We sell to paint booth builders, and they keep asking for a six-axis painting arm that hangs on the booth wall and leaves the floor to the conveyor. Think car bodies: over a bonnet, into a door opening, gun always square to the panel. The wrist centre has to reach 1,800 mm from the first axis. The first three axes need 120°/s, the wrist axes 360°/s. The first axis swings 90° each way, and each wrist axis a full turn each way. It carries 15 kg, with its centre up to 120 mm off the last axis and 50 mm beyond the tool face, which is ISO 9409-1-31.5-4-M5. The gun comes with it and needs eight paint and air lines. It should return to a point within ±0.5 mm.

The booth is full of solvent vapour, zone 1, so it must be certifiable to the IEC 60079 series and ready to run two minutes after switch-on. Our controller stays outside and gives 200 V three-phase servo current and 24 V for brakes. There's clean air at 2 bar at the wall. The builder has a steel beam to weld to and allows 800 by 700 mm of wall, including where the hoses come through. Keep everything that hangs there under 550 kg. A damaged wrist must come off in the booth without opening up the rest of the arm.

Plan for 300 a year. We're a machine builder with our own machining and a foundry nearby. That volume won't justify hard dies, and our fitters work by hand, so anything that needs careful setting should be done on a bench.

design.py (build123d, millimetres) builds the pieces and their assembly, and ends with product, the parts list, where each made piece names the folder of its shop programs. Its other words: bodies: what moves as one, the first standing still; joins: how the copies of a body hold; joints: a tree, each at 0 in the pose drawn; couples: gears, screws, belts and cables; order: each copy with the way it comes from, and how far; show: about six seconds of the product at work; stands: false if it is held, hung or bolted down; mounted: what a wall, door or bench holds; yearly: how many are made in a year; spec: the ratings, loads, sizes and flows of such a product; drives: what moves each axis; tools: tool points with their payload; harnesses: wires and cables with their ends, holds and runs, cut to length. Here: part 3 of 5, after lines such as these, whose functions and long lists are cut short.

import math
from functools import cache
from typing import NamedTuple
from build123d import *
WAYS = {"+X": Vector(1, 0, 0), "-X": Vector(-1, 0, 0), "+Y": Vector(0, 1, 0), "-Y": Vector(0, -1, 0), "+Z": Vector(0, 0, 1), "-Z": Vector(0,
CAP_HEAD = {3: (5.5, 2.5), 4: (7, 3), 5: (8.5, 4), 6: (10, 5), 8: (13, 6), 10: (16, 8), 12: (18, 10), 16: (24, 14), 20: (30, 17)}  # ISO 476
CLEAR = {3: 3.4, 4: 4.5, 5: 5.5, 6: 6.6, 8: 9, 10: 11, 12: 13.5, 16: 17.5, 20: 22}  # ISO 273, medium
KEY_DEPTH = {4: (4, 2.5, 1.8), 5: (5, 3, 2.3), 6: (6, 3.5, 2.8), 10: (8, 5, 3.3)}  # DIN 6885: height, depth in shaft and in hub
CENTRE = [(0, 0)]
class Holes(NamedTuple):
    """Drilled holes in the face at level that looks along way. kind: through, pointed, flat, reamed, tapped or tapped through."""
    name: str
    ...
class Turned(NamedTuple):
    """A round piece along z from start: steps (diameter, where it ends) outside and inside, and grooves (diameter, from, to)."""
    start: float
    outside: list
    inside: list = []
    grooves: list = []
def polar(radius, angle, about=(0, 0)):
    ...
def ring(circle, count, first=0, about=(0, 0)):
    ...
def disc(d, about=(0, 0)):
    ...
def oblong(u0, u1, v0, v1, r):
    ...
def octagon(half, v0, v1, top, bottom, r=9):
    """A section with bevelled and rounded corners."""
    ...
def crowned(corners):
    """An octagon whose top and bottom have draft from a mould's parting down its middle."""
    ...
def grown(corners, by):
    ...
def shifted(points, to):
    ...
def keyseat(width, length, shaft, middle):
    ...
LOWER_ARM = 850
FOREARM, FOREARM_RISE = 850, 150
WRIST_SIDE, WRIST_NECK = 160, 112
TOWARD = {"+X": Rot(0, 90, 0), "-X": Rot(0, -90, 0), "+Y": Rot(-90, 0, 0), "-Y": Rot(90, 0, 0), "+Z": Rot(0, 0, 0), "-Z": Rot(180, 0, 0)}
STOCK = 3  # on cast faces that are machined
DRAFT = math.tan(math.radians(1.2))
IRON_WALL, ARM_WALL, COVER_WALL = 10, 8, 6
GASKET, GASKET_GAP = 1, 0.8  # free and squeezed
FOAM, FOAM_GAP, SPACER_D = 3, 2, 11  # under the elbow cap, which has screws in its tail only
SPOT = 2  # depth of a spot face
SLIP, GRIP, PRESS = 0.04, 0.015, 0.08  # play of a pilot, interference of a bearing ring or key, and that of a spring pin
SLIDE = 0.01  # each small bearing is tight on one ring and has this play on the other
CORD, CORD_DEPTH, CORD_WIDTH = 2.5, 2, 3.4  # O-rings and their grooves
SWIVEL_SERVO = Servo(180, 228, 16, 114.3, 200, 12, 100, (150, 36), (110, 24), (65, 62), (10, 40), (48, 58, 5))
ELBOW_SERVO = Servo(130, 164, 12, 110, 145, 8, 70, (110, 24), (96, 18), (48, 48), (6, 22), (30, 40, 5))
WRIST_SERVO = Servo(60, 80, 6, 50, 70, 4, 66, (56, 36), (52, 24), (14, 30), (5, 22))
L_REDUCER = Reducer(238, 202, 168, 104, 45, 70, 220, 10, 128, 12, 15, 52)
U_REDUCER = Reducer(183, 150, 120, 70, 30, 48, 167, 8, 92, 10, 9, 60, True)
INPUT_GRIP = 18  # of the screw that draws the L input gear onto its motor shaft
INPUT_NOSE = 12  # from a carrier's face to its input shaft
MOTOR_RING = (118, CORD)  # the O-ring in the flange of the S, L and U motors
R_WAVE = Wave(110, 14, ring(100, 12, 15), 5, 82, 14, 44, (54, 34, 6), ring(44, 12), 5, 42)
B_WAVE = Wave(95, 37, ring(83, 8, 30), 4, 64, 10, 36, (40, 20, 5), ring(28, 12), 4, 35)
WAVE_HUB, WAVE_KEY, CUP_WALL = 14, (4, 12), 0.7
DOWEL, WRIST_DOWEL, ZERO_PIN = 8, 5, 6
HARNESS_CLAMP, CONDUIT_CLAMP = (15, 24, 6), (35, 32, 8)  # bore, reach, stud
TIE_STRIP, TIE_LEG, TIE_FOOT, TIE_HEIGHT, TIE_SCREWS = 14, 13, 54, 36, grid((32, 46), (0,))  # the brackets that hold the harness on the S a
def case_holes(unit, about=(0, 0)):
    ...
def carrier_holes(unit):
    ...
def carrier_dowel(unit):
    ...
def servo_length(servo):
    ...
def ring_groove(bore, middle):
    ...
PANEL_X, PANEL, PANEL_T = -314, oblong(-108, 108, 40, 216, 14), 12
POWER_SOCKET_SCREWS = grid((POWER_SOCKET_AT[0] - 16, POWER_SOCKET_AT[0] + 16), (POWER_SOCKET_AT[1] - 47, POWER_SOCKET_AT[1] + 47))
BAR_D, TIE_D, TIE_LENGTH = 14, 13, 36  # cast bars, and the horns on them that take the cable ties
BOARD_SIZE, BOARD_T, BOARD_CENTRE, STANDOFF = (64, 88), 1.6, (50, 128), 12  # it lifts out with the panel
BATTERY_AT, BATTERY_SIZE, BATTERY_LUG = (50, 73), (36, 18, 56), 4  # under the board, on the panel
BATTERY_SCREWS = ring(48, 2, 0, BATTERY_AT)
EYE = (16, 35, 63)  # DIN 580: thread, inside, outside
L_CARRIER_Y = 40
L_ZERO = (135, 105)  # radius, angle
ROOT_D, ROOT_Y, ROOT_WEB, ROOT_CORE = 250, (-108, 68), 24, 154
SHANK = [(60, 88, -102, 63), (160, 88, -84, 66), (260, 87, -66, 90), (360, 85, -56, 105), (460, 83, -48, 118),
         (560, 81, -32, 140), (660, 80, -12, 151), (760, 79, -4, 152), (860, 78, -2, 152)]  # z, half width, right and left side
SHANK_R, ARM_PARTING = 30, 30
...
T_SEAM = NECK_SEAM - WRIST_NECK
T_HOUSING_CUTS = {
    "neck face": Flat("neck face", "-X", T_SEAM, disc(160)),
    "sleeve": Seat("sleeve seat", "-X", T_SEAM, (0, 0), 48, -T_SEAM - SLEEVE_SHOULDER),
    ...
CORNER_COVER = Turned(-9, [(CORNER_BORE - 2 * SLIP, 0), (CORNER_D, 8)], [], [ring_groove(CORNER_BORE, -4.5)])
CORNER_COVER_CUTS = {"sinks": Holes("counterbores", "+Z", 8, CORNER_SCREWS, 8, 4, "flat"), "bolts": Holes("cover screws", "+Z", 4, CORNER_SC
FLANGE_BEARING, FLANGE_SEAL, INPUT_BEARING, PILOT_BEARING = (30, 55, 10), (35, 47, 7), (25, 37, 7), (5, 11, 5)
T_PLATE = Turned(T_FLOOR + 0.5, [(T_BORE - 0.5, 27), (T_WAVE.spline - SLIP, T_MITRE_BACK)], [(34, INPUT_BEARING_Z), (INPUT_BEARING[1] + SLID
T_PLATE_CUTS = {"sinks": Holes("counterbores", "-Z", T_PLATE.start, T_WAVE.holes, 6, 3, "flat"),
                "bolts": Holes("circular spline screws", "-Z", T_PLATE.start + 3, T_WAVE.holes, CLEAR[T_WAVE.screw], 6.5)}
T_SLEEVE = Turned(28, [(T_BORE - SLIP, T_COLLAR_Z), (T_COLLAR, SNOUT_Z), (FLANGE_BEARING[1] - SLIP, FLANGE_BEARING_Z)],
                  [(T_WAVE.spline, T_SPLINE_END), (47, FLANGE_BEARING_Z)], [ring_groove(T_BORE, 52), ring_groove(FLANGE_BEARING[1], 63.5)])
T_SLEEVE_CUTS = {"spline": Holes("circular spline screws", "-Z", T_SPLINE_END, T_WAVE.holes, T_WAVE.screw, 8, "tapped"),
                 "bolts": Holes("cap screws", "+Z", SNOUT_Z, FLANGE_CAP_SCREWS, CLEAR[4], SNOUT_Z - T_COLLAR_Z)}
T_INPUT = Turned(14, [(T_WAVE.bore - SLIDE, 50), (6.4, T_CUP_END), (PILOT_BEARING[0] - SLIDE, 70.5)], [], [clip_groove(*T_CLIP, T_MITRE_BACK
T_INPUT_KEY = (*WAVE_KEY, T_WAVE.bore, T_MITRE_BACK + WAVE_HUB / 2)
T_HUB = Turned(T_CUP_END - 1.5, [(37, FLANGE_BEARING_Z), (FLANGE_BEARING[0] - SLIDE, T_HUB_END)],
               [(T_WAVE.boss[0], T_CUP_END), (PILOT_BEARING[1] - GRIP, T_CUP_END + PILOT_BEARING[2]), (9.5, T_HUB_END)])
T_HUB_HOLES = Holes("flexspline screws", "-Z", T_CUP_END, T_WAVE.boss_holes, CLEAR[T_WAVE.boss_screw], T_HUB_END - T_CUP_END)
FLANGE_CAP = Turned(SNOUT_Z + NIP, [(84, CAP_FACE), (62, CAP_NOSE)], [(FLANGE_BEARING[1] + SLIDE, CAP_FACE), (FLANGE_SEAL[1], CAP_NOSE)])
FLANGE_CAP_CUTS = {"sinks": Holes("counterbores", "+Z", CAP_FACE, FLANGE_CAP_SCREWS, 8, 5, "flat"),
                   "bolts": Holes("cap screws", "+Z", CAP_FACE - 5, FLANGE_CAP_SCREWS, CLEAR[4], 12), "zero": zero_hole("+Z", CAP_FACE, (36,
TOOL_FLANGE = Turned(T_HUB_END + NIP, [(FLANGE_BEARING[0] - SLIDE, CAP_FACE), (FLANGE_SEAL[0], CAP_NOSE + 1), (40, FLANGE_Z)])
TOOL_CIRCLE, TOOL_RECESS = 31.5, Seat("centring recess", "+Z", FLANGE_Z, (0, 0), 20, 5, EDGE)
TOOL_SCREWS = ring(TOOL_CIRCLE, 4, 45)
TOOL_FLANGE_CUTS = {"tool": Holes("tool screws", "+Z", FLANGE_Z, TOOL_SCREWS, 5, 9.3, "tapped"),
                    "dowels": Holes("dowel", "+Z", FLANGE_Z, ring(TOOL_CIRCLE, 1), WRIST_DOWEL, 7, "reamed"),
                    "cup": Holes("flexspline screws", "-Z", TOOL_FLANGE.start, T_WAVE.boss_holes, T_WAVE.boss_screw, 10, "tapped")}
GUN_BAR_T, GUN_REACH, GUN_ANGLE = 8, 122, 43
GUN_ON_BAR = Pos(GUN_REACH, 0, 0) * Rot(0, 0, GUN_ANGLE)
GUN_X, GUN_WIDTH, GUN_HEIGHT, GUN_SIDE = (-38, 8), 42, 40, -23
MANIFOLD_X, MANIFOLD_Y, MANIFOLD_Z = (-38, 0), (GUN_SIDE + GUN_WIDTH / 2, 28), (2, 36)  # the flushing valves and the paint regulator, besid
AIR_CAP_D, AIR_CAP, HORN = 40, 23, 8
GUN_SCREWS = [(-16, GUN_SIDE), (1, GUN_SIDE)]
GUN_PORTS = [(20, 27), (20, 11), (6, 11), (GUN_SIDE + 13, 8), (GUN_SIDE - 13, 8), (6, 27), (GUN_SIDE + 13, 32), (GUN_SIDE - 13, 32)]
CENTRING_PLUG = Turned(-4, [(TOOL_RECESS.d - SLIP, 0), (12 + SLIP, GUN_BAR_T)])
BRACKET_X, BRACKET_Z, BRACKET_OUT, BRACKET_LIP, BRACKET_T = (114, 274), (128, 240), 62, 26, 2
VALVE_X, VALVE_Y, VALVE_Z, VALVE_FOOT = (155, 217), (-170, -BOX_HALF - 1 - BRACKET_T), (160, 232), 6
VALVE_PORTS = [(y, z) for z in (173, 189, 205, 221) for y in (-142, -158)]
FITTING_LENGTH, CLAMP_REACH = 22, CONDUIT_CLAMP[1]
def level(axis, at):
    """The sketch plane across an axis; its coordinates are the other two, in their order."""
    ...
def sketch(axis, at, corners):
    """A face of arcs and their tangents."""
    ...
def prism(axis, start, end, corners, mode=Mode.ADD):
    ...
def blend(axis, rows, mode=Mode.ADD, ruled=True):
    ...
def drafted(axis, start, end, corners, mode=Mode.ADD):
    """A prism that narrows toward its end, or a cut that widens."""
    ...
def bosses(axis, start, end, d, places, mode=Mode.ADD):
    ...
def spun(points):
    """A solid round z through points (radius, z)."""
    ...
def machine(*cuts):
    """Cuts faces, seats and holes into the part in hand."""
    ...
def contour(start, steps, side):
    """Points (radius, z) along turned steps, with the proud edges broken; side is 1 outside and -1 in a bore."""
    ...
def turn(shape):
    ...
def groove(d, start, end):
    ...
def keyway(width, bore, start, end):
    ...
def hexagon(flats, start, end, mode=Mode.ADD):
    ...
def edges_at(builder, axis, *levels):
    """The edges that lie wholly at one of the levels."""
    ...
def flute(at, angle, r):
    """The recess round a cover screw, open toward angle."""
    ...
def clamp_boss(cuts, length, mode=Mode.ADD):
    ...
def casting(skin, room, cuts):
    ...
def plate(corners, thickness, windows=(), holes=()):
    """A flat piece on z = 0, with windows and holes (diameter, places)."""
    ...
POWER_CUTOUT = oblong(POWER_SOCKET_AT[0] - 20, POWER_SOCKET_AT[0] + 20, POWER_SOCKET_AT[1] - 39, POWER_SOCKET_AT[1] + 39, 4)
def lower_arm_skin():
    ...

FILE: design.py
@cache
def lower_arm_room():
    web, flange_y = L_CARRIER_Y - ROOT_WEB - SPOT, U_CARRIER_Y + U_REDUCER.flange_to
    with BuildPart() as room:
        blend("Z", [(z, grown(oblong(-half, half, right, left, SHANK_R), -ARM_WALL - 1)) for z, half, right, left in SHANK], ruled=False)
        prism("Y", web, 100, disc(ROOT_D - 12), Mode.SUBTRACT)
        prism("Y", ROOT_Y[0], ROOT_Y[0] + 20, disc(ROOT_D - 12), Mode.SUBTRACT)
        prism("Y", HEAD_Y[0], U_MOTOR_Y + STOCK, disc(HEAD_D - 4, HEAD_AT), Mode.SUBTRACT)
        prism("Y", HEAD_Y[0], 14, disc(34, U_BUFFER_AT) + disc(44, HEAD_AT), Mode.SUBTRACT)
        prism("Y", ELBOW_NOZZLE_Y - BAR_D, ELBOW_NOZZLE_Y, disc(BAR_D, ELBOW_NOZZLE_AT) + disc(BAR_D, (-80, ELBOW_NOZZLE_AT[1])), Mode.SUBTRACT)
        bosses("Y", 122, 160, 20, ARM_PAD_HOLES, Mode.SUBTRACT)
        bosses("Y", 48, 100, 18, [polar(*L_ZERO)], Mode.SUBTRACT)
        bosses("Y", 132, 160, 20, CAP_SCREWS, Mode.SUBTRACT)
        bosses("X", -100, 100, BAR_D, [HEAD_BAR], Mode.SUBTRACT)
        bosses("Z", HEAD_BAR[1] - TIE_LENGTH, HEAD_BAR[1], TIE_D, [(0, HEAD_BAR[0])], Mode.SUBTRACT)
        prism("Y", ROOT_Y[0] + 20, web, disc(ROOT_D - 24))
        bosses("X", -ROOT_D / 2, ROOT_TIE[0] + 7, BAR_D, [ROOT_TIE[1:]], Mode.SUBTRACT)
        bosses("Z", ROOT_TIE[2] - TIE_LENGTH, ROOT_TIE[2], TIE_D, [ROOT_TIE[:2]], Mode.SUBTRACT)
        prism("Y", ROOT_Y[0] - 1, web, disc(ROOT_CORE))
        prism("Y", L_CARRIER_Y + 4, ROOT_Y[1] + 1, disc(L_REDUCER.case + 8))
        prism("Y", U_MOTOR_Y + STOCK, HEAD_Y[1] + STOCK + 1, disc(176, HEAD_AT))
        prism("Y", 120, HEAD_Y[1] + STOCK + 1, oblong(-28, 28, TAIL_Z + 30, LOWER_ARM, 10))
        for d, end in ((U_REDUCER.flange + 3, flange_y), (U_REDUCER.case, flange_y + 28)):
            bosses("Y", HEAD_Y[0] - 1, end - STOCK, d - 2 * STOCK, [HEAD_AT])
    return room.part


def make_lower_arm():
    return casting(lower_arm_skin(), lower_arm_room(), LOWER_ARM_CUTS)


@cache
def cap_body(wall=0):
    face, top = HEAD_Y[1] + FOAM_GAP, CAP_END - wall
    start, r = face - STOCK - bool(wall), CAP_D / 2 - wall
    with BuildPart() as tail:
        blend("Y", [(at, oblong(wall + lean - TAIL_HALF, TAIL_HALF - wall - lean, TAIL_Z + wall + back, LOWER_ARM - lean, 10))
                    for at, lean, back in ((start, 0, 0), (face + 12 - wall, 0.4, 0.4), (top - 2, 9, TAIL_SLOPE - 6), (top, 12, TAIL_SLOPE))])
    with BuildPart() as body:
        blend("Y", [(start, [(*HEAD_AT, r)]), (top - 32, [(*HEAD_AT, r - 0.6)]), (top, [(*HEAD_AT, r - CAP_BEVEL)])])
        fillet(edges_at(body, "Y", top - 32, top), 5)
        add(tail.part)
        for at in CAP_SCREWS:
            drafted("Y", start - 2 if wall else face + 8 + SPOT, CAP_END + 2, grown(flute(at, 0 if at[0] > 0 else 180, 10), wall * 0.8), Mode.SUBTRACT)
    return body.part


def make_elbow_cap():
    return casting(cap_body(), cap_body(COVER_WALL), CAP_CUTS)


# ---------------------------------------------------------------- upper arm and rear cover
def forearm_section(row, wall=0):
    x, half, bottom, top, upper, lower = row
    return x, octagon(half - wall, bottom + wall, top - wall, max(upper - wall / 2, 6), max(lower - wall / 2, 6))


@cache
def upper_arm_skin():
    with BuildPart() as skin:
        blend("X", [(BOX_X[0] - STOCK, BOX), (BOX_X[1], BOX), forearm_section(BOX_NOSE)])
        prism("Y", -BOX_HALF, BOX_HALF, BELLY)
        prism("Y", LUG_Y, BOX_HALF + 1, disc(HEAD_ROOM), Mode.SUBTRACT)
        prism("Y", -BOX_HALF, LUG_Y, disc(HEAD_D) + disc(20, (215, 93)))
        for angle in U_DOG_ANGLES:
            prism("Y", LUG_Y - 22, LUG_Y, disc(30, polar(96, angle)) + disc(24, polar(120, angle)))
        prism("Y", -BOX_HALF, LUG_Y, oblong(BOX_X[0] + 1, 225, 85, 125, 4))
        prism("X", FOREARM_ROWS[0][0], FOREARM_ROWS[2][0], crowned(forearm_section(FOREARM_ROWS[0])[1]))
        blend("X", [forearm_section(row, 2 * (row == FOREARM_ROWS[1])) for row in FOREARM_ROWS[1:]])
        for side in (-1, 1):
            blend("Y", [(side * (FOREARM_ROWS[0][1] + by), grown(SIDE_PANEL, by)) for by in (-PANEL_DEPTH, 1)], Mode.SUBTRACT)
        bosses("X", BOX_X[1], 620, RIDGE_D, [(0, RIDGE_Z)])
        for cut in WRIST_POCKETS.values():
            rims = [sketch("Y", cut.level + rise, grown(cut.corners, by)).outer_wire() for rise, by in ((SPOT, -STOCK), (cut.over, -SPOT))]
            add(cut.frame * Solid.make_loft(rims, ruled=True), mode=Mode.SUBTRACT)
        prism("Y", 80, 94, WRIST_PAD)
        blend("Y", [(92, grown(WRIST_PAD, -4.5)), (94, grown(WRIST_PAD, -4))], Mode.SUBTRACT)
        prism("Z", 230, UPPER_ARM_CUTS["r zero"].level, oblong(R_ZERO_AT[0] - 12, R_ZERO_AT[0] + 7, -8, 8, 2))
        bosses("Z", BOX_Z[1] - 1.5, BOX_Z[1], 36, [TOP_BOSS_AT], Mode.SUBTRACT)
        bosses("Z", BOX_Z[1] - 2, BOX_Z[1], 28, [TOP_BOSS_AT])
        bosses("Y", -BOX_HALF - 1 - STOCK, -BOX_HALF + 1, HEAD_D - 4, CENTRE)
        bosses("Y", -BOX_HALF - 1 - STOCK, -BOX_HALF + 1, 20, BRACKET_HOLES)
        clamp_boss(UPPER_ARM_CUTS, 30)
    return skin.part


@cache
def upper_arm_room():
    seat, inside, scoop = CASE_END - STOCK, BOX_HALF - ARM_WALL, disc(CASE_LOBE + 4, R_AXIS_AT)
    inner = forearm_section((0, BOX_HALF, *BOX_Z, BOX_BEVEL, 6), ARM_WALL)[1]
    first, *middle, last = FOREARM_ROWS
    with BuildPart() as room:
        blend("X", [(BOX_X[0] + 22, inner), (BOX_X[1] - 4, inner), forearm_section((BOX_NOSE[0] - 5, *BOX_NOSE[1:]), ARM_WALL)])
        prism("Y", 1 - inside, inside - 1, [(116, 130, 8), (116, 72, 8), (225, 116, 8), (225, 130, 8)])
        prism("Y", ARM_WALL + 4 - BOX_HALF, LUG_Y - ARM_WALL - 4, LUG_CORE)
        blend("X", [forearm_section(row, ARM_WALL) for row in ((first[0] + ARM_WALL, *first[1:]), *middle, (WRIST_SCREW_X - 6, *last[1:]))])
        add([cut.frame * Solid.extrude(sketch("Y", POCKET_FLOOR - 6, grown(SCREW_POCKET, 6)), (0, cut.over, 0)) for cut in WRIST_POCKETS.values()], mode=Mode.SUBTRACT)
        bosses("X", FOREARM_END - 22, FOREARM_END, 20, UPPER_ARM_CUTS["wrist dowel"].at, Mode.SUBTRACT)
        prism("X", seat + 8, seat + 8 + ARM_WALL, oblong(-BOX_HALF, BOX_HALF, BOX_Z[0], BOX_Z[1], 2), Mode.SUBTRACT)
        bosses("X", seat, seat + 24, 16, PLATE_SCREWS, Mode.SUBTRACT)
        bosses("X", seat, seat + 20, 18, PLATE_DOWELS, Mode.SUBTRACT)
        bosses("Y", BOX_HALF - 20, BOX_HALF, 18, SIDE_HOLES, Mode.SUBTRACT)
        bosses("Y", -BOX_HALF, 20 - BOX_HALF, 18, BRACKET_HOLES, Mode.SUBTRACT)
        prism("X", BOX_X[0] - STOCK - 1, PLATE_X, BOX_MOUTH)
        for window in (oblong(-75, 75, 222, 256, 10), oblong(-70, 70, 100, 150, 10)):
            prism("X", seat, seat + 20, window)
        blend("X", [(PLATE_X - 26, [(0, FOREARM_RISE + 14, scoop[0][2])]), (PLATE_X - 11, scoop), (seat + 18, scoop)])
        bosses("X", 690, FOREARM_END + STOCK + 1, WRIST_PILOT - 2 * STOCK, [R_AXIS_AT])
        prism("Y", -BOX_HALF - STOCK - 2, LUG_BACK - SPOT, disc(LUG_POCKET - 2))
        prism("Y", 10 - BOX_HALF, LUG_BACK - 6, disc(32, polar(70, LUG_WAY)) + disc(32, polar(112, LUG_WAY)))
        prism("Y", U_CARRIER_Y + 4, LUG_Y + 1, disc(U_REDUCER.case + 8))
    return room.part


def make_upper_arm():
    return casting(upper_arm_skin(), upper_arm_room(), UPPER_ARM_CUTS)


@cache
def rear_cover_body(wall=0):
    face = BOX_X[0] - GASKET_GAP
    start, end = face + STOCK + bool(wall), -175
    rows = [forearm_section((x, BOX_HALF - narrow, *BOX_Z, BOX_BEVEL, 6), wall + (start - x) * DRAFT * 0.85) for x, narrow in ((start, 0), (wall / 2 - 138, 0), (end, 30))]
    with BuildPart() as body:
        blend("X", rows)
        prism("Y", -BOX_HALF - 1, BOX_HALF + 1, grown(REAR_PROFILE, -wall), Mode.INTERSECT)
        floor = start + 2 if wall else face - 14 - SPOT
        for at in REAR_SCREWS[:4]:
            drafted("X", floor, end - 2, grown(flute(at, 0 if at[0] > 0 else 180, 19), wall * 0.75), Mode.SUBTRACT)
        drafted("X", floor, end, grown(oblong(-POCKET_HALF, POCKET_HALF, POCKET_Z, 300, 6), wall * 0.75), Mode.SUBTRACT)
        if not wall:
            clamp_boss(REAR_COVER_CUTS, 9)
    return body.part


def make_rear_cover():
    return casting(rear_cover_body(), rear_cover_body(COVER_WALL), REAR_COVER_CUTS)


def turned_piece(shape, *cuts):
    with BuildPart() as piece:
        turn(shape)
        machine(*cuts)
    return piece.part


def make_u_cable_tube():
    return turned_piece(U_TUBE)


def make_lug_cap():
    return turned_piece(LUG_CAP, *LUG_CAP_CUTS.values())


def make_motor_plate():
    with BuildPart() as piece:
        prism("X", PLATE_X, CASE_X, MOTOR_PLATE)
        machine(*MOTOR_PLATE_CUTS.values())
    return piece.part


def make_gear_case():
    with BuildPart() as piece:
        prism("X", CASE_X, CASE_END, MOTOR_PLATE)
        machine(*GEAR_CASE_CUTS.values())
    return piece.part


# ---------------------------------------------------------------- gears and shafts
def flank(module, pitch_radius, radius):
    """Half the width of an involute tooth gap at a radius, and how far out that point lies."""
    pressure = math.radians(20)
    roll = math.acos(min(1, pitch_radius * math.cos(pressure) / radius))
    angle = (math.pi * module / 2 + BACKLASH) / (2 * pitch_radius) - math.tan(pressure) + pressure + math.tan(roll) - roll
    return radius * math.sin(angle), radius * math.cos(angle)


def tooth_gap(module, pitch_radius, low, high, root):
    """The section of a tooth gap, with the gear's centre at the origin: flanks from low to high off the pitch circle, and a round root."""
    a, b, c = (flank(module, pitch_radius, pitch_radius + h) for h in (low, (low + high) / 2 - 0.3, high))
    left = [(-u, v) for u, v in (a, b, c)]
    return Face(Wire([Edge.make_three_point_arc(a, b, c), Edge.make_line(c, left[2]), Edge.make_three_point_arc(*left[::-1]),
                      Edge.make_three_point_arc(left[0], (0, pitch_radius + root), a)]))


def belt_groove(teeth):
    """One groove of a pulley, on the +x side."""
    rim = pulley_d(teeth) / 2
    return [(rim + 2, 0, GROOVE_R + 0.3), (rim - GROOVE_DEPTH + GROOVE_R, 0, GROOVE_R)]


def pulley(shape, teeth, span, key, *cuts):
    gap = sketch("Z", span[0], belt_groove(teeth))
    with BuildPart() as piece:
        turn(shape)
        extrude([gap.rotate(Axis.Z, 360 * k / teeth) for k in range(teeth)], span[1] - span[0], dir=(0, 0, 1), mode=Mode.SUBTRACT)
        keyway(key, min(shape.inside)[0], shape.start, shape.outside[-1][1])
        machine(*cuts)
    return piece.part


def make_r_pulley():
    return pulley(R_PULLEY, R_TEETH[0], R_BELT_X, R_TUBE_KEYS[0][0])


def make_b_pulley():
    return pulley(B_PULLEY, B_TEETH[0], B_BELT_X, B_TUBE_KEYS[0][0])


def make_r_motor_pulley():
    return pulley(R_MOTOR_PULLEY, R_TEETH[1], R_BELT_X, WRIST_SERVO.key[0], SET_SCREW)


def make_b_motor_pulley():
    return pulley(B_MOTOR_PULLEY, B_TEETH[1], B_BELT_X, WRIST_SERVO.key[0], SET_SCREW)


NUT_BLANK = (NUT_PLATE, NUT_PLATE_T, [disc(46)])
TAIL_RETAINER = (disc(R_CAP_D - 2), RETAINER_T, [disc(RETAINER_BORE)], [(CLEAR[R_WAVE.screw], R_WAVE.holes)])


def make_nut_plate():
    with BuildPart() as piece:
        add(plate(*NUT_BLANK))
        machine(NUT_THREADS)
    return piece.part


def make_tail_retainer():
    return plate(*TAIL_RETAINER)


def mitre_blank(teeth, hub, bore, dish=0):
    """Outer and inner contour of a stub-tooth mitre gear whose cone has its apex at the origin."""
    r, tip, heel = MITRE_MODULE * teeth / 2, 0.8 * MITRE_MODULE * math.sqrt(0.5), 1.6 * MITRE_MODULE * math.sqrt(0.5)
    toe = MITRE_TOE * (r - tip)
    outside = [(MITRE_TOE * (r + tip), toe), (r + tip, r - tip), (r + tip, r + heel), (hub[0][0] / 2, r + heel), *contour(r + heel, hub, 1)[2:]]
    rim = outside[0][0] - 0.3
    return outside, ([(rim, toe), (rim - dish, toe + dish)] if dish else []) + contour(toe + dish, bore, -1)


def mitre_gap(teeth):
    """The tooth gap on the back cone, on the +x side."""
    cone = MITRE_MODULE * teeth / 2 * math.sqrt(2)
    return Plane((0, 0, cone * math.sqrt(2)), x_dir=(0, -1, 0), z_dir=(1, 0, 1)) * tooth_gap(MITRE_MODULE, cone, -1.3, 1.9, -2.25)


def mitre_teeth(teeth, blank):
    outside, inside = blank
    add(spun(outside + inside[::-1]))
    heel = mitre_gap(teeth).outer_wire()
    gap = Solid.make_loft([heel.transform_geometry(Matrix([[k, 0, 0, 0], [0, k, 0, 0], [0, 0, k, 0]])) for k in (0.5, 1.3)], ruled=True)
    add([gap.rotate(Axis.Z, 360 * (k + 0.5) / teeth) for k in range(teeth)], mode=Mode.SUBTRACT)


B_MITRE = mitre_blank(B_MITRE_TEETH, [(42, B_MITRE_BACK - 1), (35, B_MITRE_BACK)], [(MITRE_BORE, B_MITRE_BACK)], 2.4)
B_INPUT_HUB = [(40, B_WAVE_Y), (B_WAVE.bore - SLIDE, B_NOSE[1])]

B_INPUT_BORE = [(27, T_MITRE_BACK), (SHAFT_BEARING[1] + SLIDE, CROSS_SPAN[0]), (21, B_NOSE[0]), (TIP_BEARING[1] - GRIP, B_NOSE[0] + TIP_BEARING[2]),
                (27, B_NOSE[1] - HEEL_BEARING[2]), (HEEL_BEARING[1] - GRIP, B_NOSE[1])]
B_INPUT = mitre_blank(B_MITRE_TEETH, B_INPUT_HUB, B_INPUT_BORE, 2.4)
T_MITRE = mitre_blank(T_MITRE_TEETH, [(INPUT_BEARING[0] + GRIP, T_MITRE_BACK - SHIM - 1), (16, T_MITRE_BACK - SHIM)], [(12, T_MITRE_BACK - SHIM)])


def pin_holes(d, *stations):
    return Holes("cross pin", "+X", d / 2, [(0, z) for z in stations], MITRE_PIN, d)


def make_b_mitre_gear():
    with BuildPart() as piece:
        mitre_teeth(B_MITRE_TEETH, B_MITRE)
        keyway(B_TUBE_KEYS[1][0], MITRE_BORE, 0, B_MITRE_BACK)
    return piece.part


def make_b_input_gear():
    with BuildPart() as piece:
        mitre_teeth(B_MITRE_TEETH, B_INPUT)
        groove(*B_INPUT_GROOVE)
        machine(keyseat(*B_INPUT_KEY))
    return piece.part


MITRE_PIN_HOLE = pin_holes(INPUT_BEARING[0] + 1, MITRE_PIN_AT)


def make_t_mitre_gear():
    with BuildPart() as piece:
        mitre_teeth(T_MITRE_TEETH, T_MITRE)
        machine(MITRE_PIN_HOLE)
    return piece.part


def make_r_tube():
    return turned_piece(R_TUBE, *(keyseat(*key) for key in R_TUBE_KEYS))


def make_b_tube():
    return turned_piece(B_TUBE, *(keyseat(*key) for key in B_TUBE_KEYS))


T_SHAFT_PINS, INPUT_PINS = pin_holes(12, FOREARM - MITRE_PIN_AT), pin_holes(12, MITRE_PIN_AT)
TAIL_PIN, COUPLING_PIN = (pin_holes(d, COUPLING_PIN_X)._replace(way="+Y") for d in (12, T_COUPLING.outside[0][0]))
CROSS_SHAFT_PINS, IDLER_PINS = pin_holes(12, MITRE_PIN_AT, WRIST_SIDE - MITRE_PIN_AT), pin_holes(12, MITRE_PIN_AT, WRIST_NECK - MITRE_PIN_AT)


def make_t_shaft():
    return turned_piece(T_SHAFT, TAIL_PIN, T_SHAFT_PINS)


def make_t_coupling():
    with BuildPart() as piece:
        turn(T_COUPLING)
        keyway(WRIST_SERVO.key[0], WRIST_SERVO.shaft[0], T_COUPLING.start, B_TUBE_X)
        machine(COUPLING_PIN)
    return piece.part


def make_r_reducer_sleeve():
    return turned_piece(R_SLEEVE, *R_SLEEVE_CUTS.values())


def make_r_input_cap():
    return turned_piece(R_CAP, R_CAP_HOLES)


def make_r_hub():
    return turned_piece(R_HUB, *R_HUB_CUTS.values())


def make_wrist_base():
    return turned_piece(WRIST_BASE, *WRIST_BASE_CUTS.values())


def make_seal_ring():
    return turned_piece(SEAL_RING)


def make_b_spindle():
    return turned_piece(B_SPINDLE, *B_SPINDLE_CUTS.values())


def make_cross_shaft():
    return turned_piece(CROSS_SHAFT, CROSS_SHAFT_PINS)


def make_idler_shaft():
    return turned_piece(IDLER_SHAFT, IDLER_PINS)


def make_idler_sleeve():
    return turned_piece(IDLER_SLEEVE)


def make_flange_cap():
    return turned_piece(FLANGE_CAP, *FLANGE_CAP_CUTS.values())


def make_tool_flange():
    return turned_piece(TOOL_FLANGE, *TOOL_FLANGE_CUTS.values(), TOOL_RECESS)


def make_t_reducer_sleeve():
    return turned_piece(T_SLEEVE, *T_SLEEVE_CUTS.values())


def make_t_input_plate():
    return turned_piece(T_PLATE, *T_PLATE_CUTS.values())


def make_t_input_shaft():
    return turned_piece(T_INPUT, keyseat(*T_INPUT_KEY), INPUT_PINS)


def make_t_hub():
    return turned_piece(T_HUB, T_HUB_HOLES)


def make_knuckle_cover():
    with BuildPart() as piece:
        prism("Z", 0, KNUCKLE_COVER_T, KNUCKLE_COVER)
        machine(*KNUCKLE_COVER_CUTS.values())
    return piece.part


def make_corner_cover():
    return turned_piece(CORNER_COVER, *CORNER_COVER_CUTS.values())


# ---------------------------------------------------------------- wrist housings
def dome(wall=0):
    sections = []
    for inner, outer in DOME:
        across = Vector(*inner) - Vector(*outer)
        plane = Plane(Vector(*outer) + across / 2, x_dir=across, z_dir=Vector(0, 0, 1).cross(across))
        sections.append(Face(Wire.make_circle(across.length / 2 - wall, plane)))
    loft(sections)


@cache
def r_housing_skin():
    with BuildPart() as skin:
        dome()
        prism("X", DOME_ROOT - STOCK, DOME_ROOT + 1, disc(160))
        prism("X", R_HOUSING_CUTS["end"].level - STOCK, DOME_ROOT, disc(R_BEARING[0] + 2 * STOCK))
    return skin.part


@cache
def r_housing_room():
    with BuildPart() as room:
        dome(7)
        split(bisect_by=level("X", DOME_ROOT + 12), keep=Keep.TOP)
        prism("Y", DOME_END - 10, 18 - B_WAVE_Y, oblong(-B_BEARING[1] / 2 - 7, 70, -80, 80, 40), Mode.SUBTRACT)
        bosses("Z", DOME_PLUG_Z - 14, DOME_PLUG_Z + 10, 20, [DOME_PLUG_AT], Mode.SUBTRACT)
        prism("X", R_HOUSING_CUTS["end"].level - STOCK - 1, DOME_ROOT + 13, disc(60))
        prism("X", DOME_ROOT + 12, -19, disc(67))
        prism("Y", DOME_END - STOCK - 1, -20, disc(62))
        prism("Y", DOME_END - STOCK - 1, -B_WAVE_Y - STOCK, disc(B_BEARING[1] - 2 * STOCK))
    return room.part


def make_r_housing():
    journal, end = R_BEARING[0], R_HOUSING_CUTS["end"].level
    with BuildPart() as piece:
        add(casting(r_housing_skin(), r_housing_room(), R_HOUSING_CUTS))
        spigot = contour(end, [(journal, DOME_ROOT)], 1)[:-2]
        add(TOWARD["+X"] * spun([*spigot, (journal / 2, DOME_ROOT), (100, DOME_ROOT), (100, end)]), mode=Mode.SUBTRACT)
    return piece.part


def capsule(way, d, length):
    """A barrel along way with a ball end at the origin."""
    r = d / 2
    side = [Edge.make_three_point_arc((0, 0, -r), (r * math.sqrt(0.5), 0, -r * math.sqrt(0.5)), (r, 0, 0)), *Wire.make_polygon([(r, 0, 0), (r, 0, length), (0, 0, length), (0, 0, -r)], close=False).edges()]
    add(TOWARD[way] * Solid.revolve(Face(Wire(side)), 360, Axis.Z))


@cache
def b_housing_skin():
    mitre = Plane((0, 0, 0), z_dir=(1, -1, 0))
    with BuildPart() as neck:
        blend("X", [(x, disc(d)) for x, d in ((-KNUCKLE_D / 2, KNUCKLE_D), (KNUCKLE_STEP, KNUCKLE_D), (KNUCKLE_STEP + 6, NECK_D), (NECK_SEAM + STOCK, NECK_D))])
        split(bisect_by=mitre, keep=Keep.TOP)
    with BuildPart() as skin:
        bosses("Y", -KNUCKLE_D / 2, KNUCKLE_FACE + STOCK, KNUCKLE_D, CENTRE)
        split(bisect_by=mitre, keep=Keep.BOTTOM)
        add(neck.part)
        loft([B_CORNER * sketch("Z", at, grown(KNUCKLE_COVER, by)) for at, by in ((-6, 3), (SLOPE_FACE + STOCK, 1))])
        slope = sketch("X", 0, octagon(KNUCKLE_HALF, -KNUCKLE_D, SLOPE_FACE + STOCK - 0.5, KNUCKLE_BEVEL, 6))
        extrude(B_CORNER * slope, KNUCKLE_D, both=True, mode=Mode.INTERSECT)
    return skin.part


@cache
def knuckle_room(*ways):
    with BuildPart() as room:
        for way, d in zip(ways, (NECK_ROOM, MITRE_ROOM)):
            capsule(way, d - 2 * STOCK, SNOUT_Z + 5)
    return room.part


def make_b_housing():
    return casting(b_housing_skin(), knuckle_room("+X", "+Y"), B_HOUSING_CUTS)


@cache
def t_housing_skin():
    side = Edge.make_spline([(r, 0, z) for r, z in EGG], tangents=[(1, 0, 0), (-0.4, 0, 1)])
    lines = Wire.make_polygon([side @ 1, (0, 0, EGG[-1][1]), side @ 0], close=False)
    with BuildPart() as skin:
        revolve(Face(Wire([side, *lines.edges()])), Axis.Z)
        blend("X", [(T_SEAM - STOCK, disc(NECK_D)), (0, disc(NECK_D - 16))])
        split(bisect_by=Plane(T_CORNER).offset(CORNER_FACE + STOCK - 0.5), keep=Keep.BOTTOM)
    return skin.part


def make_t_housing():
    return casting(t_housing_skin(), knuckle_room("-X", "+Z"), T_HOUSING_CUTS)


# ---------------------------------------------------------------- paint equipment
def on_gun_pad(x, y):
    return tuple((GUN_ON_BAR * Pos(x, y)).position)[:2]


GUN_BAR = [(0, 0, 21), (32, -25, -12), (GUN_REACH - 26, -19, -6), *((*on_gun_pad(*at), 10) for at in GUN_SCREWS), (GUN_REACH + 2, 0, 13), (32, 25, -12)]
GUN_BRACKET_CUTS = {"tool": Holes("tool screws", "+Z", GUN_BAR_T, TOOL_SCREWS, CLEAR[5], GUN_BAR_T),
                    "gun": Holes("gun screws", "+Z", GUN_BAR_T, [on_gun_pad(*at) for at in GUN_SCREWS], CLEAR[6], GUN_BAR_T),
                    "dowel": Holes("dowel", "+Z", GUN_BAR_T, TOOL_FLANGE_CUTS["dowels"].at, WRIST_DOWEL + 0.1, GUN_BAR_T)}
GUN_BRACKET_PLUG = Holes("centring plug", "+Z", GUN_BAR_T, CENTRE, 12, GUN_BAR_T)


def make_gun_bracket():
    with BuildPart() as piece:
        add(plate(GUN_BAR, GUN_BAR_T))
        machine(*GUN_BRACKET_CUTS.values(), GUN_BRACKET_PLUG)
    return piece.part


def make_centring_plug():
    return turned_piece(CENTRING_PLUG)


def make_valve_bracket():
    web, lip, top, t = -BOX_HALF - 1, -BOX_HALF - 1 - BRACKET_OUT, BRACKET_Z[1], BRACKET_T
    with BuildPart() as piece:
        with BuildSketch(level("X", BRACKET_X[0])) as channel:
            Polygon((web, BRACKET_Z[0]), (web, top), (lip, top), (lip, top - BRACKET_LIP), (lip + t, top - BRACKET_LIP), (lip + t, top - t), (web - t, top - t), (web - t, BRACKET_Z[0]), align=None)
            fillet([v for v in channel.vertices() if abs(v.Y - top + t) < 0.01], t)
            fillet([v for v in channel.vertices() if abs(v.Y - top) < 0.01], 2 * t)
        extrude(amount=BRACKET_X[1] - BRACKET_X[0])
        bosses("Y", web - t, web, CLEAR[6], BRACKET_HOLES, Mode.SUBTRACT)
    return piece.part


# ---------------------------------------------------------------- bought parts
def tube(bore, outside, start, end):
    add(spun([(bore / 2, start), (outside / 2, start), (outside / 2, end), (bore / 2, end)]))


@cache
def make_screw(d, length):
    head, socket = CAP_HEAD[d]
    with BuildPart() as piece:
        add(spun([(0, -length), (d / 2 - 0.5, -length), (d / 2, 0.5 - length), (d / 2, 0), (head / 2, 0), (head / 2, 0.9 * d), (head / 2 - 0.09 * d, d), (0, d)]))
        hexagon(socket, 0.45 * d, d, Mode.SUBTRACT)
    return piece.part


@cache
def make_set_screw(d, length):
    with BuildPart() as piece:
        add(spun([(0, -length), (d / 2 - 0.6, -length), (d / 2, 0.6 - length), (d / 2, 0), (0, 0)]))
        hexagon(d / 2, -0.4 * length, 0, Mode.SUBTRACT)
    return piece.part


@cache
def make_ring(bore, outside, width):
    with BuildPart() as piece:
        tube(bore, outside, 0, width)
    return piece.part


@cache
def make_pin(d, length):
    return turned_piece(Turned(0, [(d + 0.01, length)]))  # m6


@cache
def make_cross_pin():
    """4.3 across when free; its coils are drawn as one wall"""
    return turned_piece(Turned(0, [(MITRE_PIN + PRESS, 22)], [(1.6, 22)]))


@cache
def make_diamond_pin(d, length):
    """A dowel whose free half is a slip fit and relieved to two narrow lands, so that it locates along y only."""
    with BuildPart() as piece:
        extrude(Face(Wire.make_polygon([(x * d, y * d, length / 2) for x, y in ((0.35, 0), (0, 0.68), (-0.35, 0), (0, -0.68))])), length / 2)
        prism("Z", 0, length, disc(d - SLIP), Mode.INTERSECT)
        prism("Z", 0, length / 2, disc(2 * d))
        add(make_pin(d, length), mode=Mode.INTERSECT)
    return piece.part


@cache
def make_key(width, length):
    with BuildPart() as piece:
        prism("X", 0, KEY_DEPTH[width][0], grown(keyseat(width, length, 0, 0).corners, GRIP / 2))
    return piece.part


def make_circlip(groove, width):
    with BuildPart() as piece:
        tube(groove, groove + 4.5 * width, -width, 0)
        Box(groove, 4, 2 * width, align=(Align.MAX, Align.CENTER, Align.CENTER), mode=Mode.SUBTRACT)
    return piece.part


def make_wave_spring(bore, outside, strip, fitted, waves=3):
    """One turn of waved strip, drawn 0.15 into each seat; free, it is 0.7 to 1.5 higher than fitted."""
    rise, count = (fitted + 0.3 - strip) / 2, 4 * waves
    with BuildPart() as piece:
        for half in (0, 180):
            angles = [half + 180 * k / count for k in range(count + 1)]
            loft([Rot(0, 0, angle) * Pos((bore + outside) / 4, 0, fitted / 2 + rise * math.sin(math.radians(waves * angle)))
                  * Face.make_rect((outside - bore) / 2, strip, Plane.XZ) for angle in angles])
    return piece.part


def make_belt(teeth):
    """The belt's back round both pulleys; its teeth are not drawn"""
    inside = disc(pulley_d(teeth[0])) + disc(pulley_d(teeth[1]), (belt_centres(*teeth), 0))
    return plate(grown(inside, BELT_BACK), BELT_WIDTH, [inside])


def make_inner_ring(bore, outside, width):
    return make_ring(bore, bore + 0.32 * (outside - bore), width)


@cache
def make_outer_ring(bore, outside, width):
    """The outer ring with the rolling elements and shields."""
    race, rim = (bore + 0.32 * (outside - bore) + SLIP) / 2, (outside - 0.3 * (outside - bore)) / 2
    with BuildPart() as piece:
        add(spun([(race, 0.3), (rim, 0.3), (rim, 0), (outside / 2, 0), (outside / 2, width), (rim, width), (rim, width - 0.3), (race, width - 0.3)]))
    return piece.part


@cache
def make_ball_ring(size, outer):
    """A ring of a deep groove bearing; the row of balls is drawn with the outer one."""
    bore, outside, width = size
    play, rim = 0 if outer else SLIP, 0.2 * (outside - bore)
    with BuildPart() as piece:
        add((make_outer_ring if outer else make_inner_ring)(*size))
        add(Pos(0, 0, width / 4 - play) * make_ring(bore + rim - play, outside - rim, width / 2 + 2 * play), mode=Mode.ADD if outer else Mode.SUBTRACT)
    return piece.part


B_RING_THREADS = Holes("spindle screws", "+Z", B_BEARING[2], B_INNER_SCREWS, 4, B_BEARING[2])


def make_b_inner_ring():
    with BuildPart() as piece:
        add(make_inner_ring(*B_BEARING))
        machine(B_RING_THREADS)
    return piece.part


def make_b_outer_ring():
    with BuildPart() as piece:
        add(make_outer_ring(*B_BEARING))
        bosses("Z", 0, B_BEARING[2], CLEAR[4], B_OUTER_SCREWS, Mode.SUBTRACT)
        bosses("Z", B_BEARING[2] - 4.4, B_BEARING[2], 8, B_OUTER_SCREWS, Mode.SUBTRACT)
    return piece.part


def make_lip_seal(bore, outside, width):
    lip, rim = bore / 2, outside / 2
    k = min(1, width / 7)
    with BuildPart() as piece:
        add(spun([(rim, 0), (rim, width), (lip + 0.8 * k, width), (lip - 0.2, 1.5 * k), (lip + 0.5 * k, 0.5 * k), (lip + 2 * k, 0.5 * k),
                  (lip + 2.4 * k, width - 2 * k), (rim - 1.8 * k, width - 2 * k), (rim - 1.8 * k, 0)]))
    return piece.part


@cache
def make_o_ring(bore, cord):
    with BuildPart() as piece:
        Torus((bore + cord + 0.5) / 2, cord / 2)
    return piece.part


def o_rings(frame, shape):
    return [frame * Pos(0, 0, (start + end) / 2) * make_o_ring(d - 1, CORD) for d, start, end in shape.grooves]


def face_groove(bore, cord):
    """The groove of an O-ring in the face at z = 0."""
    middle, half = (bore + cord + 0.5) / 2, cord * CORD_WIDTH / CORD / 2
    depth = cord * CORD_DEPTH / CORD
    add(spun([(middle - half, 0), (middle + half, 0), (middle + half, depth), (middle - half, depth)]), mode=Mode.SUBTRACT)


def face_ring(frame, bore, cord):
    return frame * Pos(0, 0, cord * CORD_DEPTH / CORD / 2) * make_o_ring(bore, cord)


def servo_sockets(servo):
    """Where the power, brake and encoder sockets open, on the +x side."""
    brake_at = servo.body + servo.brake[1] / 2
    return {"power": (servo.square / 2 + 3, servo.body - 20), "brake": (servo.brake[0] / 2 + 4, brake_at), "encoder": (servo.encoder[0] / 2 + 4, servo.body + servo.brake[1] + servo.encoder[1] / 2)}


def socket_block(servo, name, width, height):
    x, z = servo_sockets(servo)[name]
    prism("X", x - 8, x, oblong(-width / 2, width / 2, z - height / 2, z + height / 2, 1))


def air_gap_d(servo):
    return servo.square * (0.66 if servo.seal else 0.55)


@cache
def make_stator(servo):
    half = servo.square / 2
    with BuildPart() as piece:
        Box(servo.square, servo.square, servo.flange, align=(Align.CENTER, Align.CENTER, Align.MIN))
        Cylinder(servo.corner / 2, 2 * servo.flange, mode=Mode.INTERSECT)
        prism("Z", servo.flange, servo.body, octagon(half, -half, half, 0.6 * half, 0.6 * half, 3))
        prism("Z", -3, 0, disc(servo.pilot - SLIP))
        socket_block(servo, "power", max(20, servo.square / 5), 18)
        if servo != WRIST_SERVO:
            face_groove(*MOTOR_RING)
        prism("Z", servo.flange + 6, servo.body - 12, disc(air_gap_d(servo)), Mode.SUBTRACT)
        prism("Z", -3, servo.body, disc(servo.shaft[0] + SLIP), Mode.SUBTRACT)
        bosses("Z", 0, servo.flange, CLEAR[servo.screw], ring(servo.circle, 4, 45), Mode.SUBTRACT)
    return piece.part


def servo_key(servo):
    """Width, length, shaft and middle of the key."""
    return *servo.key, servo.shaft[0], servo.key[1] / 2 + (10 if servo.seal else 3) - servo.shaft[1]


def shaft_thread(servo):
    return Holes("centre thread", "-Z", -servo.shaft[1], CENTRE, *((8, 16) if servo.shaft[0] > 20 else (5, 8)))


@cache
def make_rotor(servo):
    d, length = servo.shaft
    end = servo.body + servo.brake[1] + 10
    shape = Turned(-length, [(d, servo.flange + 6.1), (air_gap_d(servo) - 1.5, servo.body - 12.1), (d, end)])
    if not servo.seal:
        return turned_piece(shape, keyseat(*servo_key(servo)), shaft_thread(servo))
    bore, outside, width = servo.seal
    return turned_piece(shape._replace(inside=[(outside, width - length), (bore + 2, end)]), keyseat(*servo_key(servo)))


@cache
def make_brake(servo):
    with BuildPart() as piece:
        tube(servo.shaft[0] + 1, servo.brake[0], servo.body, servo.body + servo.brake[1])
        socket_block(servo, "brake", 12, 12)
    return piece.part


ENCODER_THREADS = {SWIVEL_SERVO: Holes("harness bracket screws", "+Z", servo_length(SWIVEL_SERVO), [(-x, y) for x, y in TIE_SCREWS], 6, 11.5),
                   ELBOW_SERVO: Holes("harness clamp", "+Z", servo_length(ELBOW_SERVO), [(40, 0)], HARNESS_CLAMP[2], 11)}


@cache
def make_encoder(servo):
    start = servo.body + servo.brake[1]
    with BuildPart() as piece:
        turn(Turned(start, [(servo.encoder[0], start + servo.encoder[1])], [(servo.shaft[0] + 2, start + 12)]))
        socket_block(servo, "encoder", 16, 12)
        if servo.seal:
            prism("Z", start, servo_length(servo), disc(servo.seal[0] + 2), Mode.SUBTRACT)
            machine(ENCODER_THREADS[servo])
    return piece.part


def bearing_bore(unit):
    return unit.case - 14


def reducer_case(unit):
    return Turned(7, [(unit.case - SLIP, unit.flange_from), (unit.flange, unit.flange_to), (unit.case - SLIP, unit.length)],
                  [(bearing_bore(unit), 0.4 * unit.length), (unit.carrier + 2, 0.75 * unit.length), (bearing_bore(unit), unit.length)], [ring_groove(unit.case, unit.flange_to + 7)])


def carrier_ring(unit):
    """The O-ring that keeps the grease from the carrier's screw holes."""
    return unit.gear + 8, CORD


def make_reducer_case(unit):
    with BuildPart() as piece:
        turn(reducer_case(unit))
        bosses("Z", unit.flange_from, unit.flange_to, CLEAR[unit.case_screw], case_holes(unit), Mode.SUBTRACT)
    return piece.part


def make_main_bearing(unit):
    return make_ring(unit.carrier + SLIP, bearing_bore(unit), 0.2 * unit.length)


def main_bearings(frame, unit):
    return [frame * Pos(0, 0, part * unit.length) * make_main_bearing(unit) for part in (0.2, 0.75)]


def carrier_threads(unit):
    return Holes("carrier screws", "-Z", 0, carrier_holes(unit), unit.carrier_screw, 2 * unit.carrier_screw)


def make_reducer_carrier(unit):
    shoulder = [(unit.gear - 6, INPUT_NOSE - NIP)] * unit.hollow
    with BuildPart() as piece:
        turn(Turned(0, [(unit.carrier - SLIP, unit.length - 2)], [*shoulder, (unit.gear + 2, unit.length - 2)]))
        face_groove(*carrier_ring(unit))
        machine(carrier_threads(unit), Holes("dowel", "-Z", 0, carrier_dowel(unit), DOWEL + SLIP, 12))
    return piece.part


def make_input_gear(unit, servo, distance):
    d, length = servo.shaft
    nose = [(servo.seal[0] + 4, -length)] if unit.hollow else [(14, -length - INPUT_GRIP), (CLEAR[8], -length)]
    with BuildPart() as piece:
        turn(Turned(INPUT_NOSE - distance, [(unit.gear, -5)], [*nose, (d, -5)]))
        keyway(servo.key[0], d, -length, 0)
    return piece.part


def make_circular_spline(wave):
    bore = [(wave.cup + 0.6, wave.teeth)] + [(wave.cup + 4, wave.width)] * (wave.width > wave.teeth)
    return turned_piece(Turned(0, [(wave.spline - SLIP, wave.width)], bore), Holes("screws", "-Z", 0, wave.holes, CLEAR[wave.screw], wave.width))


def cup_holes(wave):
    return Holes("screws", "-Z", wave.length - wave.boss[2], wave.boss_holes, CLEAR[wave.boss_screw], wave.boss[2])


def make_flexspline(wave):
    r, boss, bore = wave.cup / 2, (wave.boss[0] - SLIP) / 2, wave.boss[1] / 2
    floor, inside = wave.length - 3, wave.length - wave.boss[2]
    with BuildPart() as piece:
        add(spun([(r, 0), (r, floor), (boss, floor), (boss, wave.length), (bore, wave.length), (bore, inside), (boss, inside),
                  (boss, floor - CUP_WALL), (r - CUP_WALL, floor - CUP_WALL), (r - CUP_WALL, 0)]))
        machine(cup_holes(wave))
    return piece.part


def make_wave_generator(wave):
    """The oval cam and its thin bearing are drawn round"""
    hub = [(wave.bore + 10, WAVE_HUB)] * (wave.teeth < WAVE_HUB)
    with BuildPart() as piece:
        turn(Turned(0, [(wave.cup - 2 * CUP_WALL - 2 * SLIP, wave.teeth), *hub], [(wave.bore, WAVE_HUB)]))
        keyway(WAVE_KEY[0], wave.bore, 0, WAVE_HUB)
    return piece.part


@cache
def make_buffer(screw, d, height):
    """A urethane tyre on a steel sleeve, which the screw clamps."""
    return turned_piece(Turned(0, [(screw + 8, 1), (d, height - 1), (screw + 8, height)], [(screw + 0.2, height)]))


def make_lifting_eye():
    thread, inside, outside = EYE
    with BuildPart() as piece:
        turn(Turned(-27, [(thread, 0), (inside, 10)]))
        with Locations(Pos(0, 0, outside / 2 + 1) * Rot(90, 0, 0)):
            Torus((outside + inside) / 4, (outside - inside) / 4)
    return piece.part


@cache
def make_clamp(bore, reach, thread):
    """The two halves of its band are drawn as one"""
    half = thread + 2
    with BuildPart() as piece:
        bosses("X", -half, half, bore + thread, [(0, reach)])
        hexagon(CAP_HEAD[thread][0], 0, reach - 8)
        prism("Z", -10, 0, disc(thread))
        bosses("X", -half, half, bore, [(0, reach)], Mode.SUBTRACT)
    return piece.part


@cache
def make_fitting(thread, d):
    with BuildPart() as piece:
        turn(Turned(-thread, [(thread, 0), (d - 1, FITTING_LENGTH - 4), (d - 3, FITTING_LENGTH)]))
        hexagon(d, 0, 6)
        prism("Z", -thread, FITTING_LENGTH, disc(thread - 3), Mode.SUBTRACT)
    return piece.part


@cache
def make_standoff():
    with BuildPart() as piece:
        hexagon(5.5, 0, STANDOFF)
        prism("Z", -6, 0, disc(3))
        prism("Z", STANDOFF - 8, STANDOFF, disc(3), Mode.SUBTRACT)
    return piece.part

def make_tie_post():
    with BuildPart() as piece:
        hexagon(10, 0, TIE_POST)
        prism("Z", -10, 0, disc(6))
    return piece.part


def make_power_socket():
    with BuildPart() as piece:
        prism("Z", -5, 0, [(*at, 7) for at in (POWER_SOCKET_SCREWS[k] for k in (2, 3, 1, 0))])
        prism("Z", -28, 20, grown(POWER_CUTOUT, -0.5))
        prism("Z", -28, -10, grown(POWER_CUTOUT, -2.5), Mode.SUBTRACT)
        bosses("Z", -5, 0, CLEAR[4], POWER_SOCKET_SCREWS, Mode.SUBTRACT)
    return piece.part


@cache
def make_round_socket():
    with BuildPart() as piece:
        turn(Turned(-18, [(25, 0), (23, 22)]))
        hexagon(29, 0, 6)
        prism("Z", 9, 22, disc(19), Mode.SUBTRACT)
    return piece.part


def make_brake_socket():
    with BuildPart() as piece:
        turn(Turned(-18, [(25, 0), (23, 22)]))
        hexagon(29, 0, 6)
    return piece.part


PURGE_PORTS, PURGE_REACH, PURGE_BORE, NOZZLE_LENGTH, LANCE_LENGTH = ring(13, 3, 90), 22, 4, 18, 540
LANCE_HEAD, MOTOR_LANCE, TEE_AT, TEE_REACH = 16, 185, 146, 20
LANCE_THREAD = Holes("motor lance", "+Z", LANCE_HEAD, CENTRE, 8, 9)
EXHAUST_SIZE, EXHAUST_BORE = (48, 70), 19


@cache
def make_purge_nozzle():
    with BuildPart() as piece:
        turn(Turned(-6, [(6, 0), (10, NOZZLE_LENGTH)]))
        hexagon(11, 0, 8)
        prism("Z", 2, NOZZLE_LENGTH, disc(PURGE_BORE), Mode.SUBTRACT)
        prism("Y", -6, 6, disc(3, (0, 4)), Mode.SUBTRACT)
    return piece.part


def make_purge_lance():
    with BuildPart() as piece:
        turn(Turned(-LANCE_LENGTH, [(8, -10), (10, 0)]))
        hexagon(13, 0, LANCE_HEAD)
        prism("Z", -LANCE_LENGTH, 0, disc(6), Mode.SUBTRACT)
        prism("Z", 0, LANCE_HEAD, disc(PURGE_BORE), Mode.SUBTRACT)
        machine(LANCE_THREAD)
    return piece.part


def make_motor_lance():
    """It takes the hose on a swivelling tee, blows behind the wrist motors, and passes the rest of the air on to the purge lance."""
    with BuildPart() as piece:
        turn(Turned(-7, [(8, TEE_AT - 7), (13, TEE_AT + 7), (8, MOTOR_LANCE)]))
        hexagon(10, 0, 6)
        hexagon(10, MOTOR_LANCE - 5, MOTOR_LANCE)
        prism("X", 0, TEE_REACH, disc(11, (0, TEE_AT)))
        prism("Z", -7, MOTOR_LANCE - 5, disc(6), Mode.SUBTRACT)
        prism("X", 0, TEE_REACH, disc(PURGE_BORE, (0, TEE_AT)), Mode.SUBTRACT)
        prism("Y", -5, 5, disc(2.5, (0, MOTOR_LANCE - 9)), Mode.SUBTRACT)
        prism("X", -5, 5, disc(2.5, (0, MOTOR_LANCE - 14)), Mode.SUBTRACT)
    return piece.part


def make_battery_pack():
    length, width, height = BATTERY_SIZE
    with BuildPart() as piece:
        prism("Z", 0, BATTERY_LUG, [(*at, 6) for at in BATTERY_SCREWS])
        prism("Z", 0, height, shifted(oblong(-length / 2, length / 2, -width / 2, width / 2, 4), BATTERY_AT))
        bosses("Z", 0, BATTERY_LUG, CLEAR[4], BATTERY_SCREWS, Mode.SUBTRACT)
    return piece.part


def make_purge_inlet():
    with BuildPart() as piece:
        turn(Turned(-PURGE_REACH, [(22, -PANEL_T), (25, 0), (20, FITTING_LENGTH)]))
        hexagon(29, 0, 6)
        prism("Z", -8, FITTING_LENGTH, disc(12), Mode.SUBTRACT)
        prism("Z", -8, -2, disc(18), Mode.SUBTRACT)
        bosses("Z", -PURGE_REACH, -4, PURGE_BORE, PURGE_PORTS, Mode.SUBTRACT)
    return piece.part


def make_exhaust_unit():
    """Its valve is drawn open, as it stands while the robot is purged"""
    d, length = EXHAUST_SIZE
    with BuildPart() as piece:
        turn(Turned(-PANEL_T, [(25, 0), (28, 10), (d, length)]))
        hexagon(32, 0, 10)
        bosses("X", 0, d / 2 + 8, 12, [(0, length - 20)])
        prism("Z", -PANEL_T, length, disc(EXHAUST_BORE), Mode.SUBTRACT)
    return piece.part


VALVE_THREADS = [Holes("inlets", "-X", VALVE_X[0], VALVE_PORTS, 6, 8), Holes("outlets", "+X", VALVE_X[1], VALVE_PORTS, 6, 8),
                 Holes("earth lead", "-Y", VALVE_Y[0], [(205, 197)], 5, 9)]
GUN_THREADS = [Holes("inlets", "-X", GUN_X[0], GUN_PORTS, 6, 8), Holes("mounting screws", "-Z", 0, GUN_SCREWS, 6, 10),
               Holes("earth lead", "+Z", GUN_HEIGHT, [(-30, GUN_SIDE)], 5, 9)]


def make_valve_block():
    with BuildPart() as piece:
        prism("Y", VALVE_Y[1] - VALVE_FOOT, VALVE_Y[1], [(*BRACKET_HOLES[k], 10) for k in (2, 3, 1, 0)])
        prism("Y", *VALVE_Y, oblong(*VALVE_X, *VALVE_Z, 2))
        bosses("Z", VALVE_Z[0] - 26, VALVE_Z[0], 26, [(171, -148), (201, -148)])
        bosses("Y", VALVE_Y[1] - VALVE_FOOT, VALVE_Y[1], CLEAR[6], BRACKET_HOLES, Mode.SUBTRACT)
        bosses("X", *VALVE_X, 3, VALVE_PORTS, Mode.SUBTRACT)
        machine(*VALVE_THREADS)
    return piece.part


def knob(at, way, d, stem, length):
    add(Pos(at) * TOWARD[way] * spun([(0, 0), (0.35 * d, 0), (0.35 * d, stem), (d / 2, stem + 1), (d / 2, length - 1), (d / 2 - 1, length), (0, length)]))


def make_spray_gun():
    middle, front, r = GUN_HEIGHT / 2, GUN_X[1], AIR_CAP_D / 2
    regulator_x, regulator_end = sum(MANIFOLD_X) / 2, MANIFOLD_Y[1] + 14
    with BuildPart() as piece:
        prism("X", *GUN_X, oblong(GUN_SIDE - GUN_WIDTH / 2, GUN_SIDE + GUN_WIDTH / 2, 0, GUN_HEIGHT, 4))
        prism("Y", *MANIFOLD_Y, oblong(*MANIFOLD_X, *MANIFOLD_Z, 1))
        add(Pos(front, GUN_SIDE, middle) * TOWARD["+X"] * spun([(0, 0), (r - 5, 0), (r - 5, 5), (r, 6), (r, AIR_CAP - 5), (r - 5, AIR_CAP - 1), (3, AIR_CAP), (0, AIR_CAP)]))
        for side in (-1, 1):
            blend("X", [(front + AIR_CAP + rise, disc(d, (GUN_SIDE + side * 11, middle))) for rise, d in ((-4, 11), (HORN, 6))])
            knob((-8, GUN_SIDE + side * 11, GUN_HEIGHT), "+Z", 15, 7, 17)  # atomising and fan air
        knob((GUN_X[0], GUN_SIDE, middle), "-X", 18, 8, 22)  # needle stroke
        knob((1, GUN_SIDE - GUN_WIDTH / 2, middle), "-Y", 14, 2, 8)
        knob((MANIFOLD_X[1], 12, middle), "+X", 16, 12, 24)  # dump valve
        bosses("Y", MANIFOLD_Y[1], regulator_end, 30, [(regulator_x, middle)])
        knob((regulator_x, regulator_end, middle), "+Y", 18, 5, 16)
        machine(*GUN_THREADS, Holes("nozzle", "+X", front + AIR_CAP, [(GUN_SIDE, middle)], 1.4, 12))
    return piece.part


# ---------------------------------------------------------------- where the parts stand
def point(frame, x=0, y=0, z=0):
    return [round(v, 4) for v in (frame * Pos(x, y, z)).position]


def heading(frame, way):
    return [round(v, 8) for v in (frame * Pos(WAYS[way] if way in WAYS else Vector(way).normalized())).position - frame.position]


def bearing_of(frame, target):
    local = (frame.inverse() * target).position
    return math.degrees(math.atan2(local.Y, local.X))


def mesh_angle(fixed, free, fixed_teeth, free_teeth):
    """The turn that sets a tooth of the free gear into a gap of the fixed one."""
    ahead = Pos(0, 0, 10)
    return bearing_of(free, fixed * ahead) - (180 - bearing_of(fixed, free * ahead) * fixed_teeth) / free_teeth


def far_end(shaft, apex):
    """What sits on a shaft and looks back along it."""
    return shaft * Pos(0, 0, apex) * TOWARD["-Z"]


def meshed(shaft, apex, mate, teeth):
    return shaft * Rot(0, 0, -mesh_angle(mate, far_end(shaft, apex), teeth, teeth))
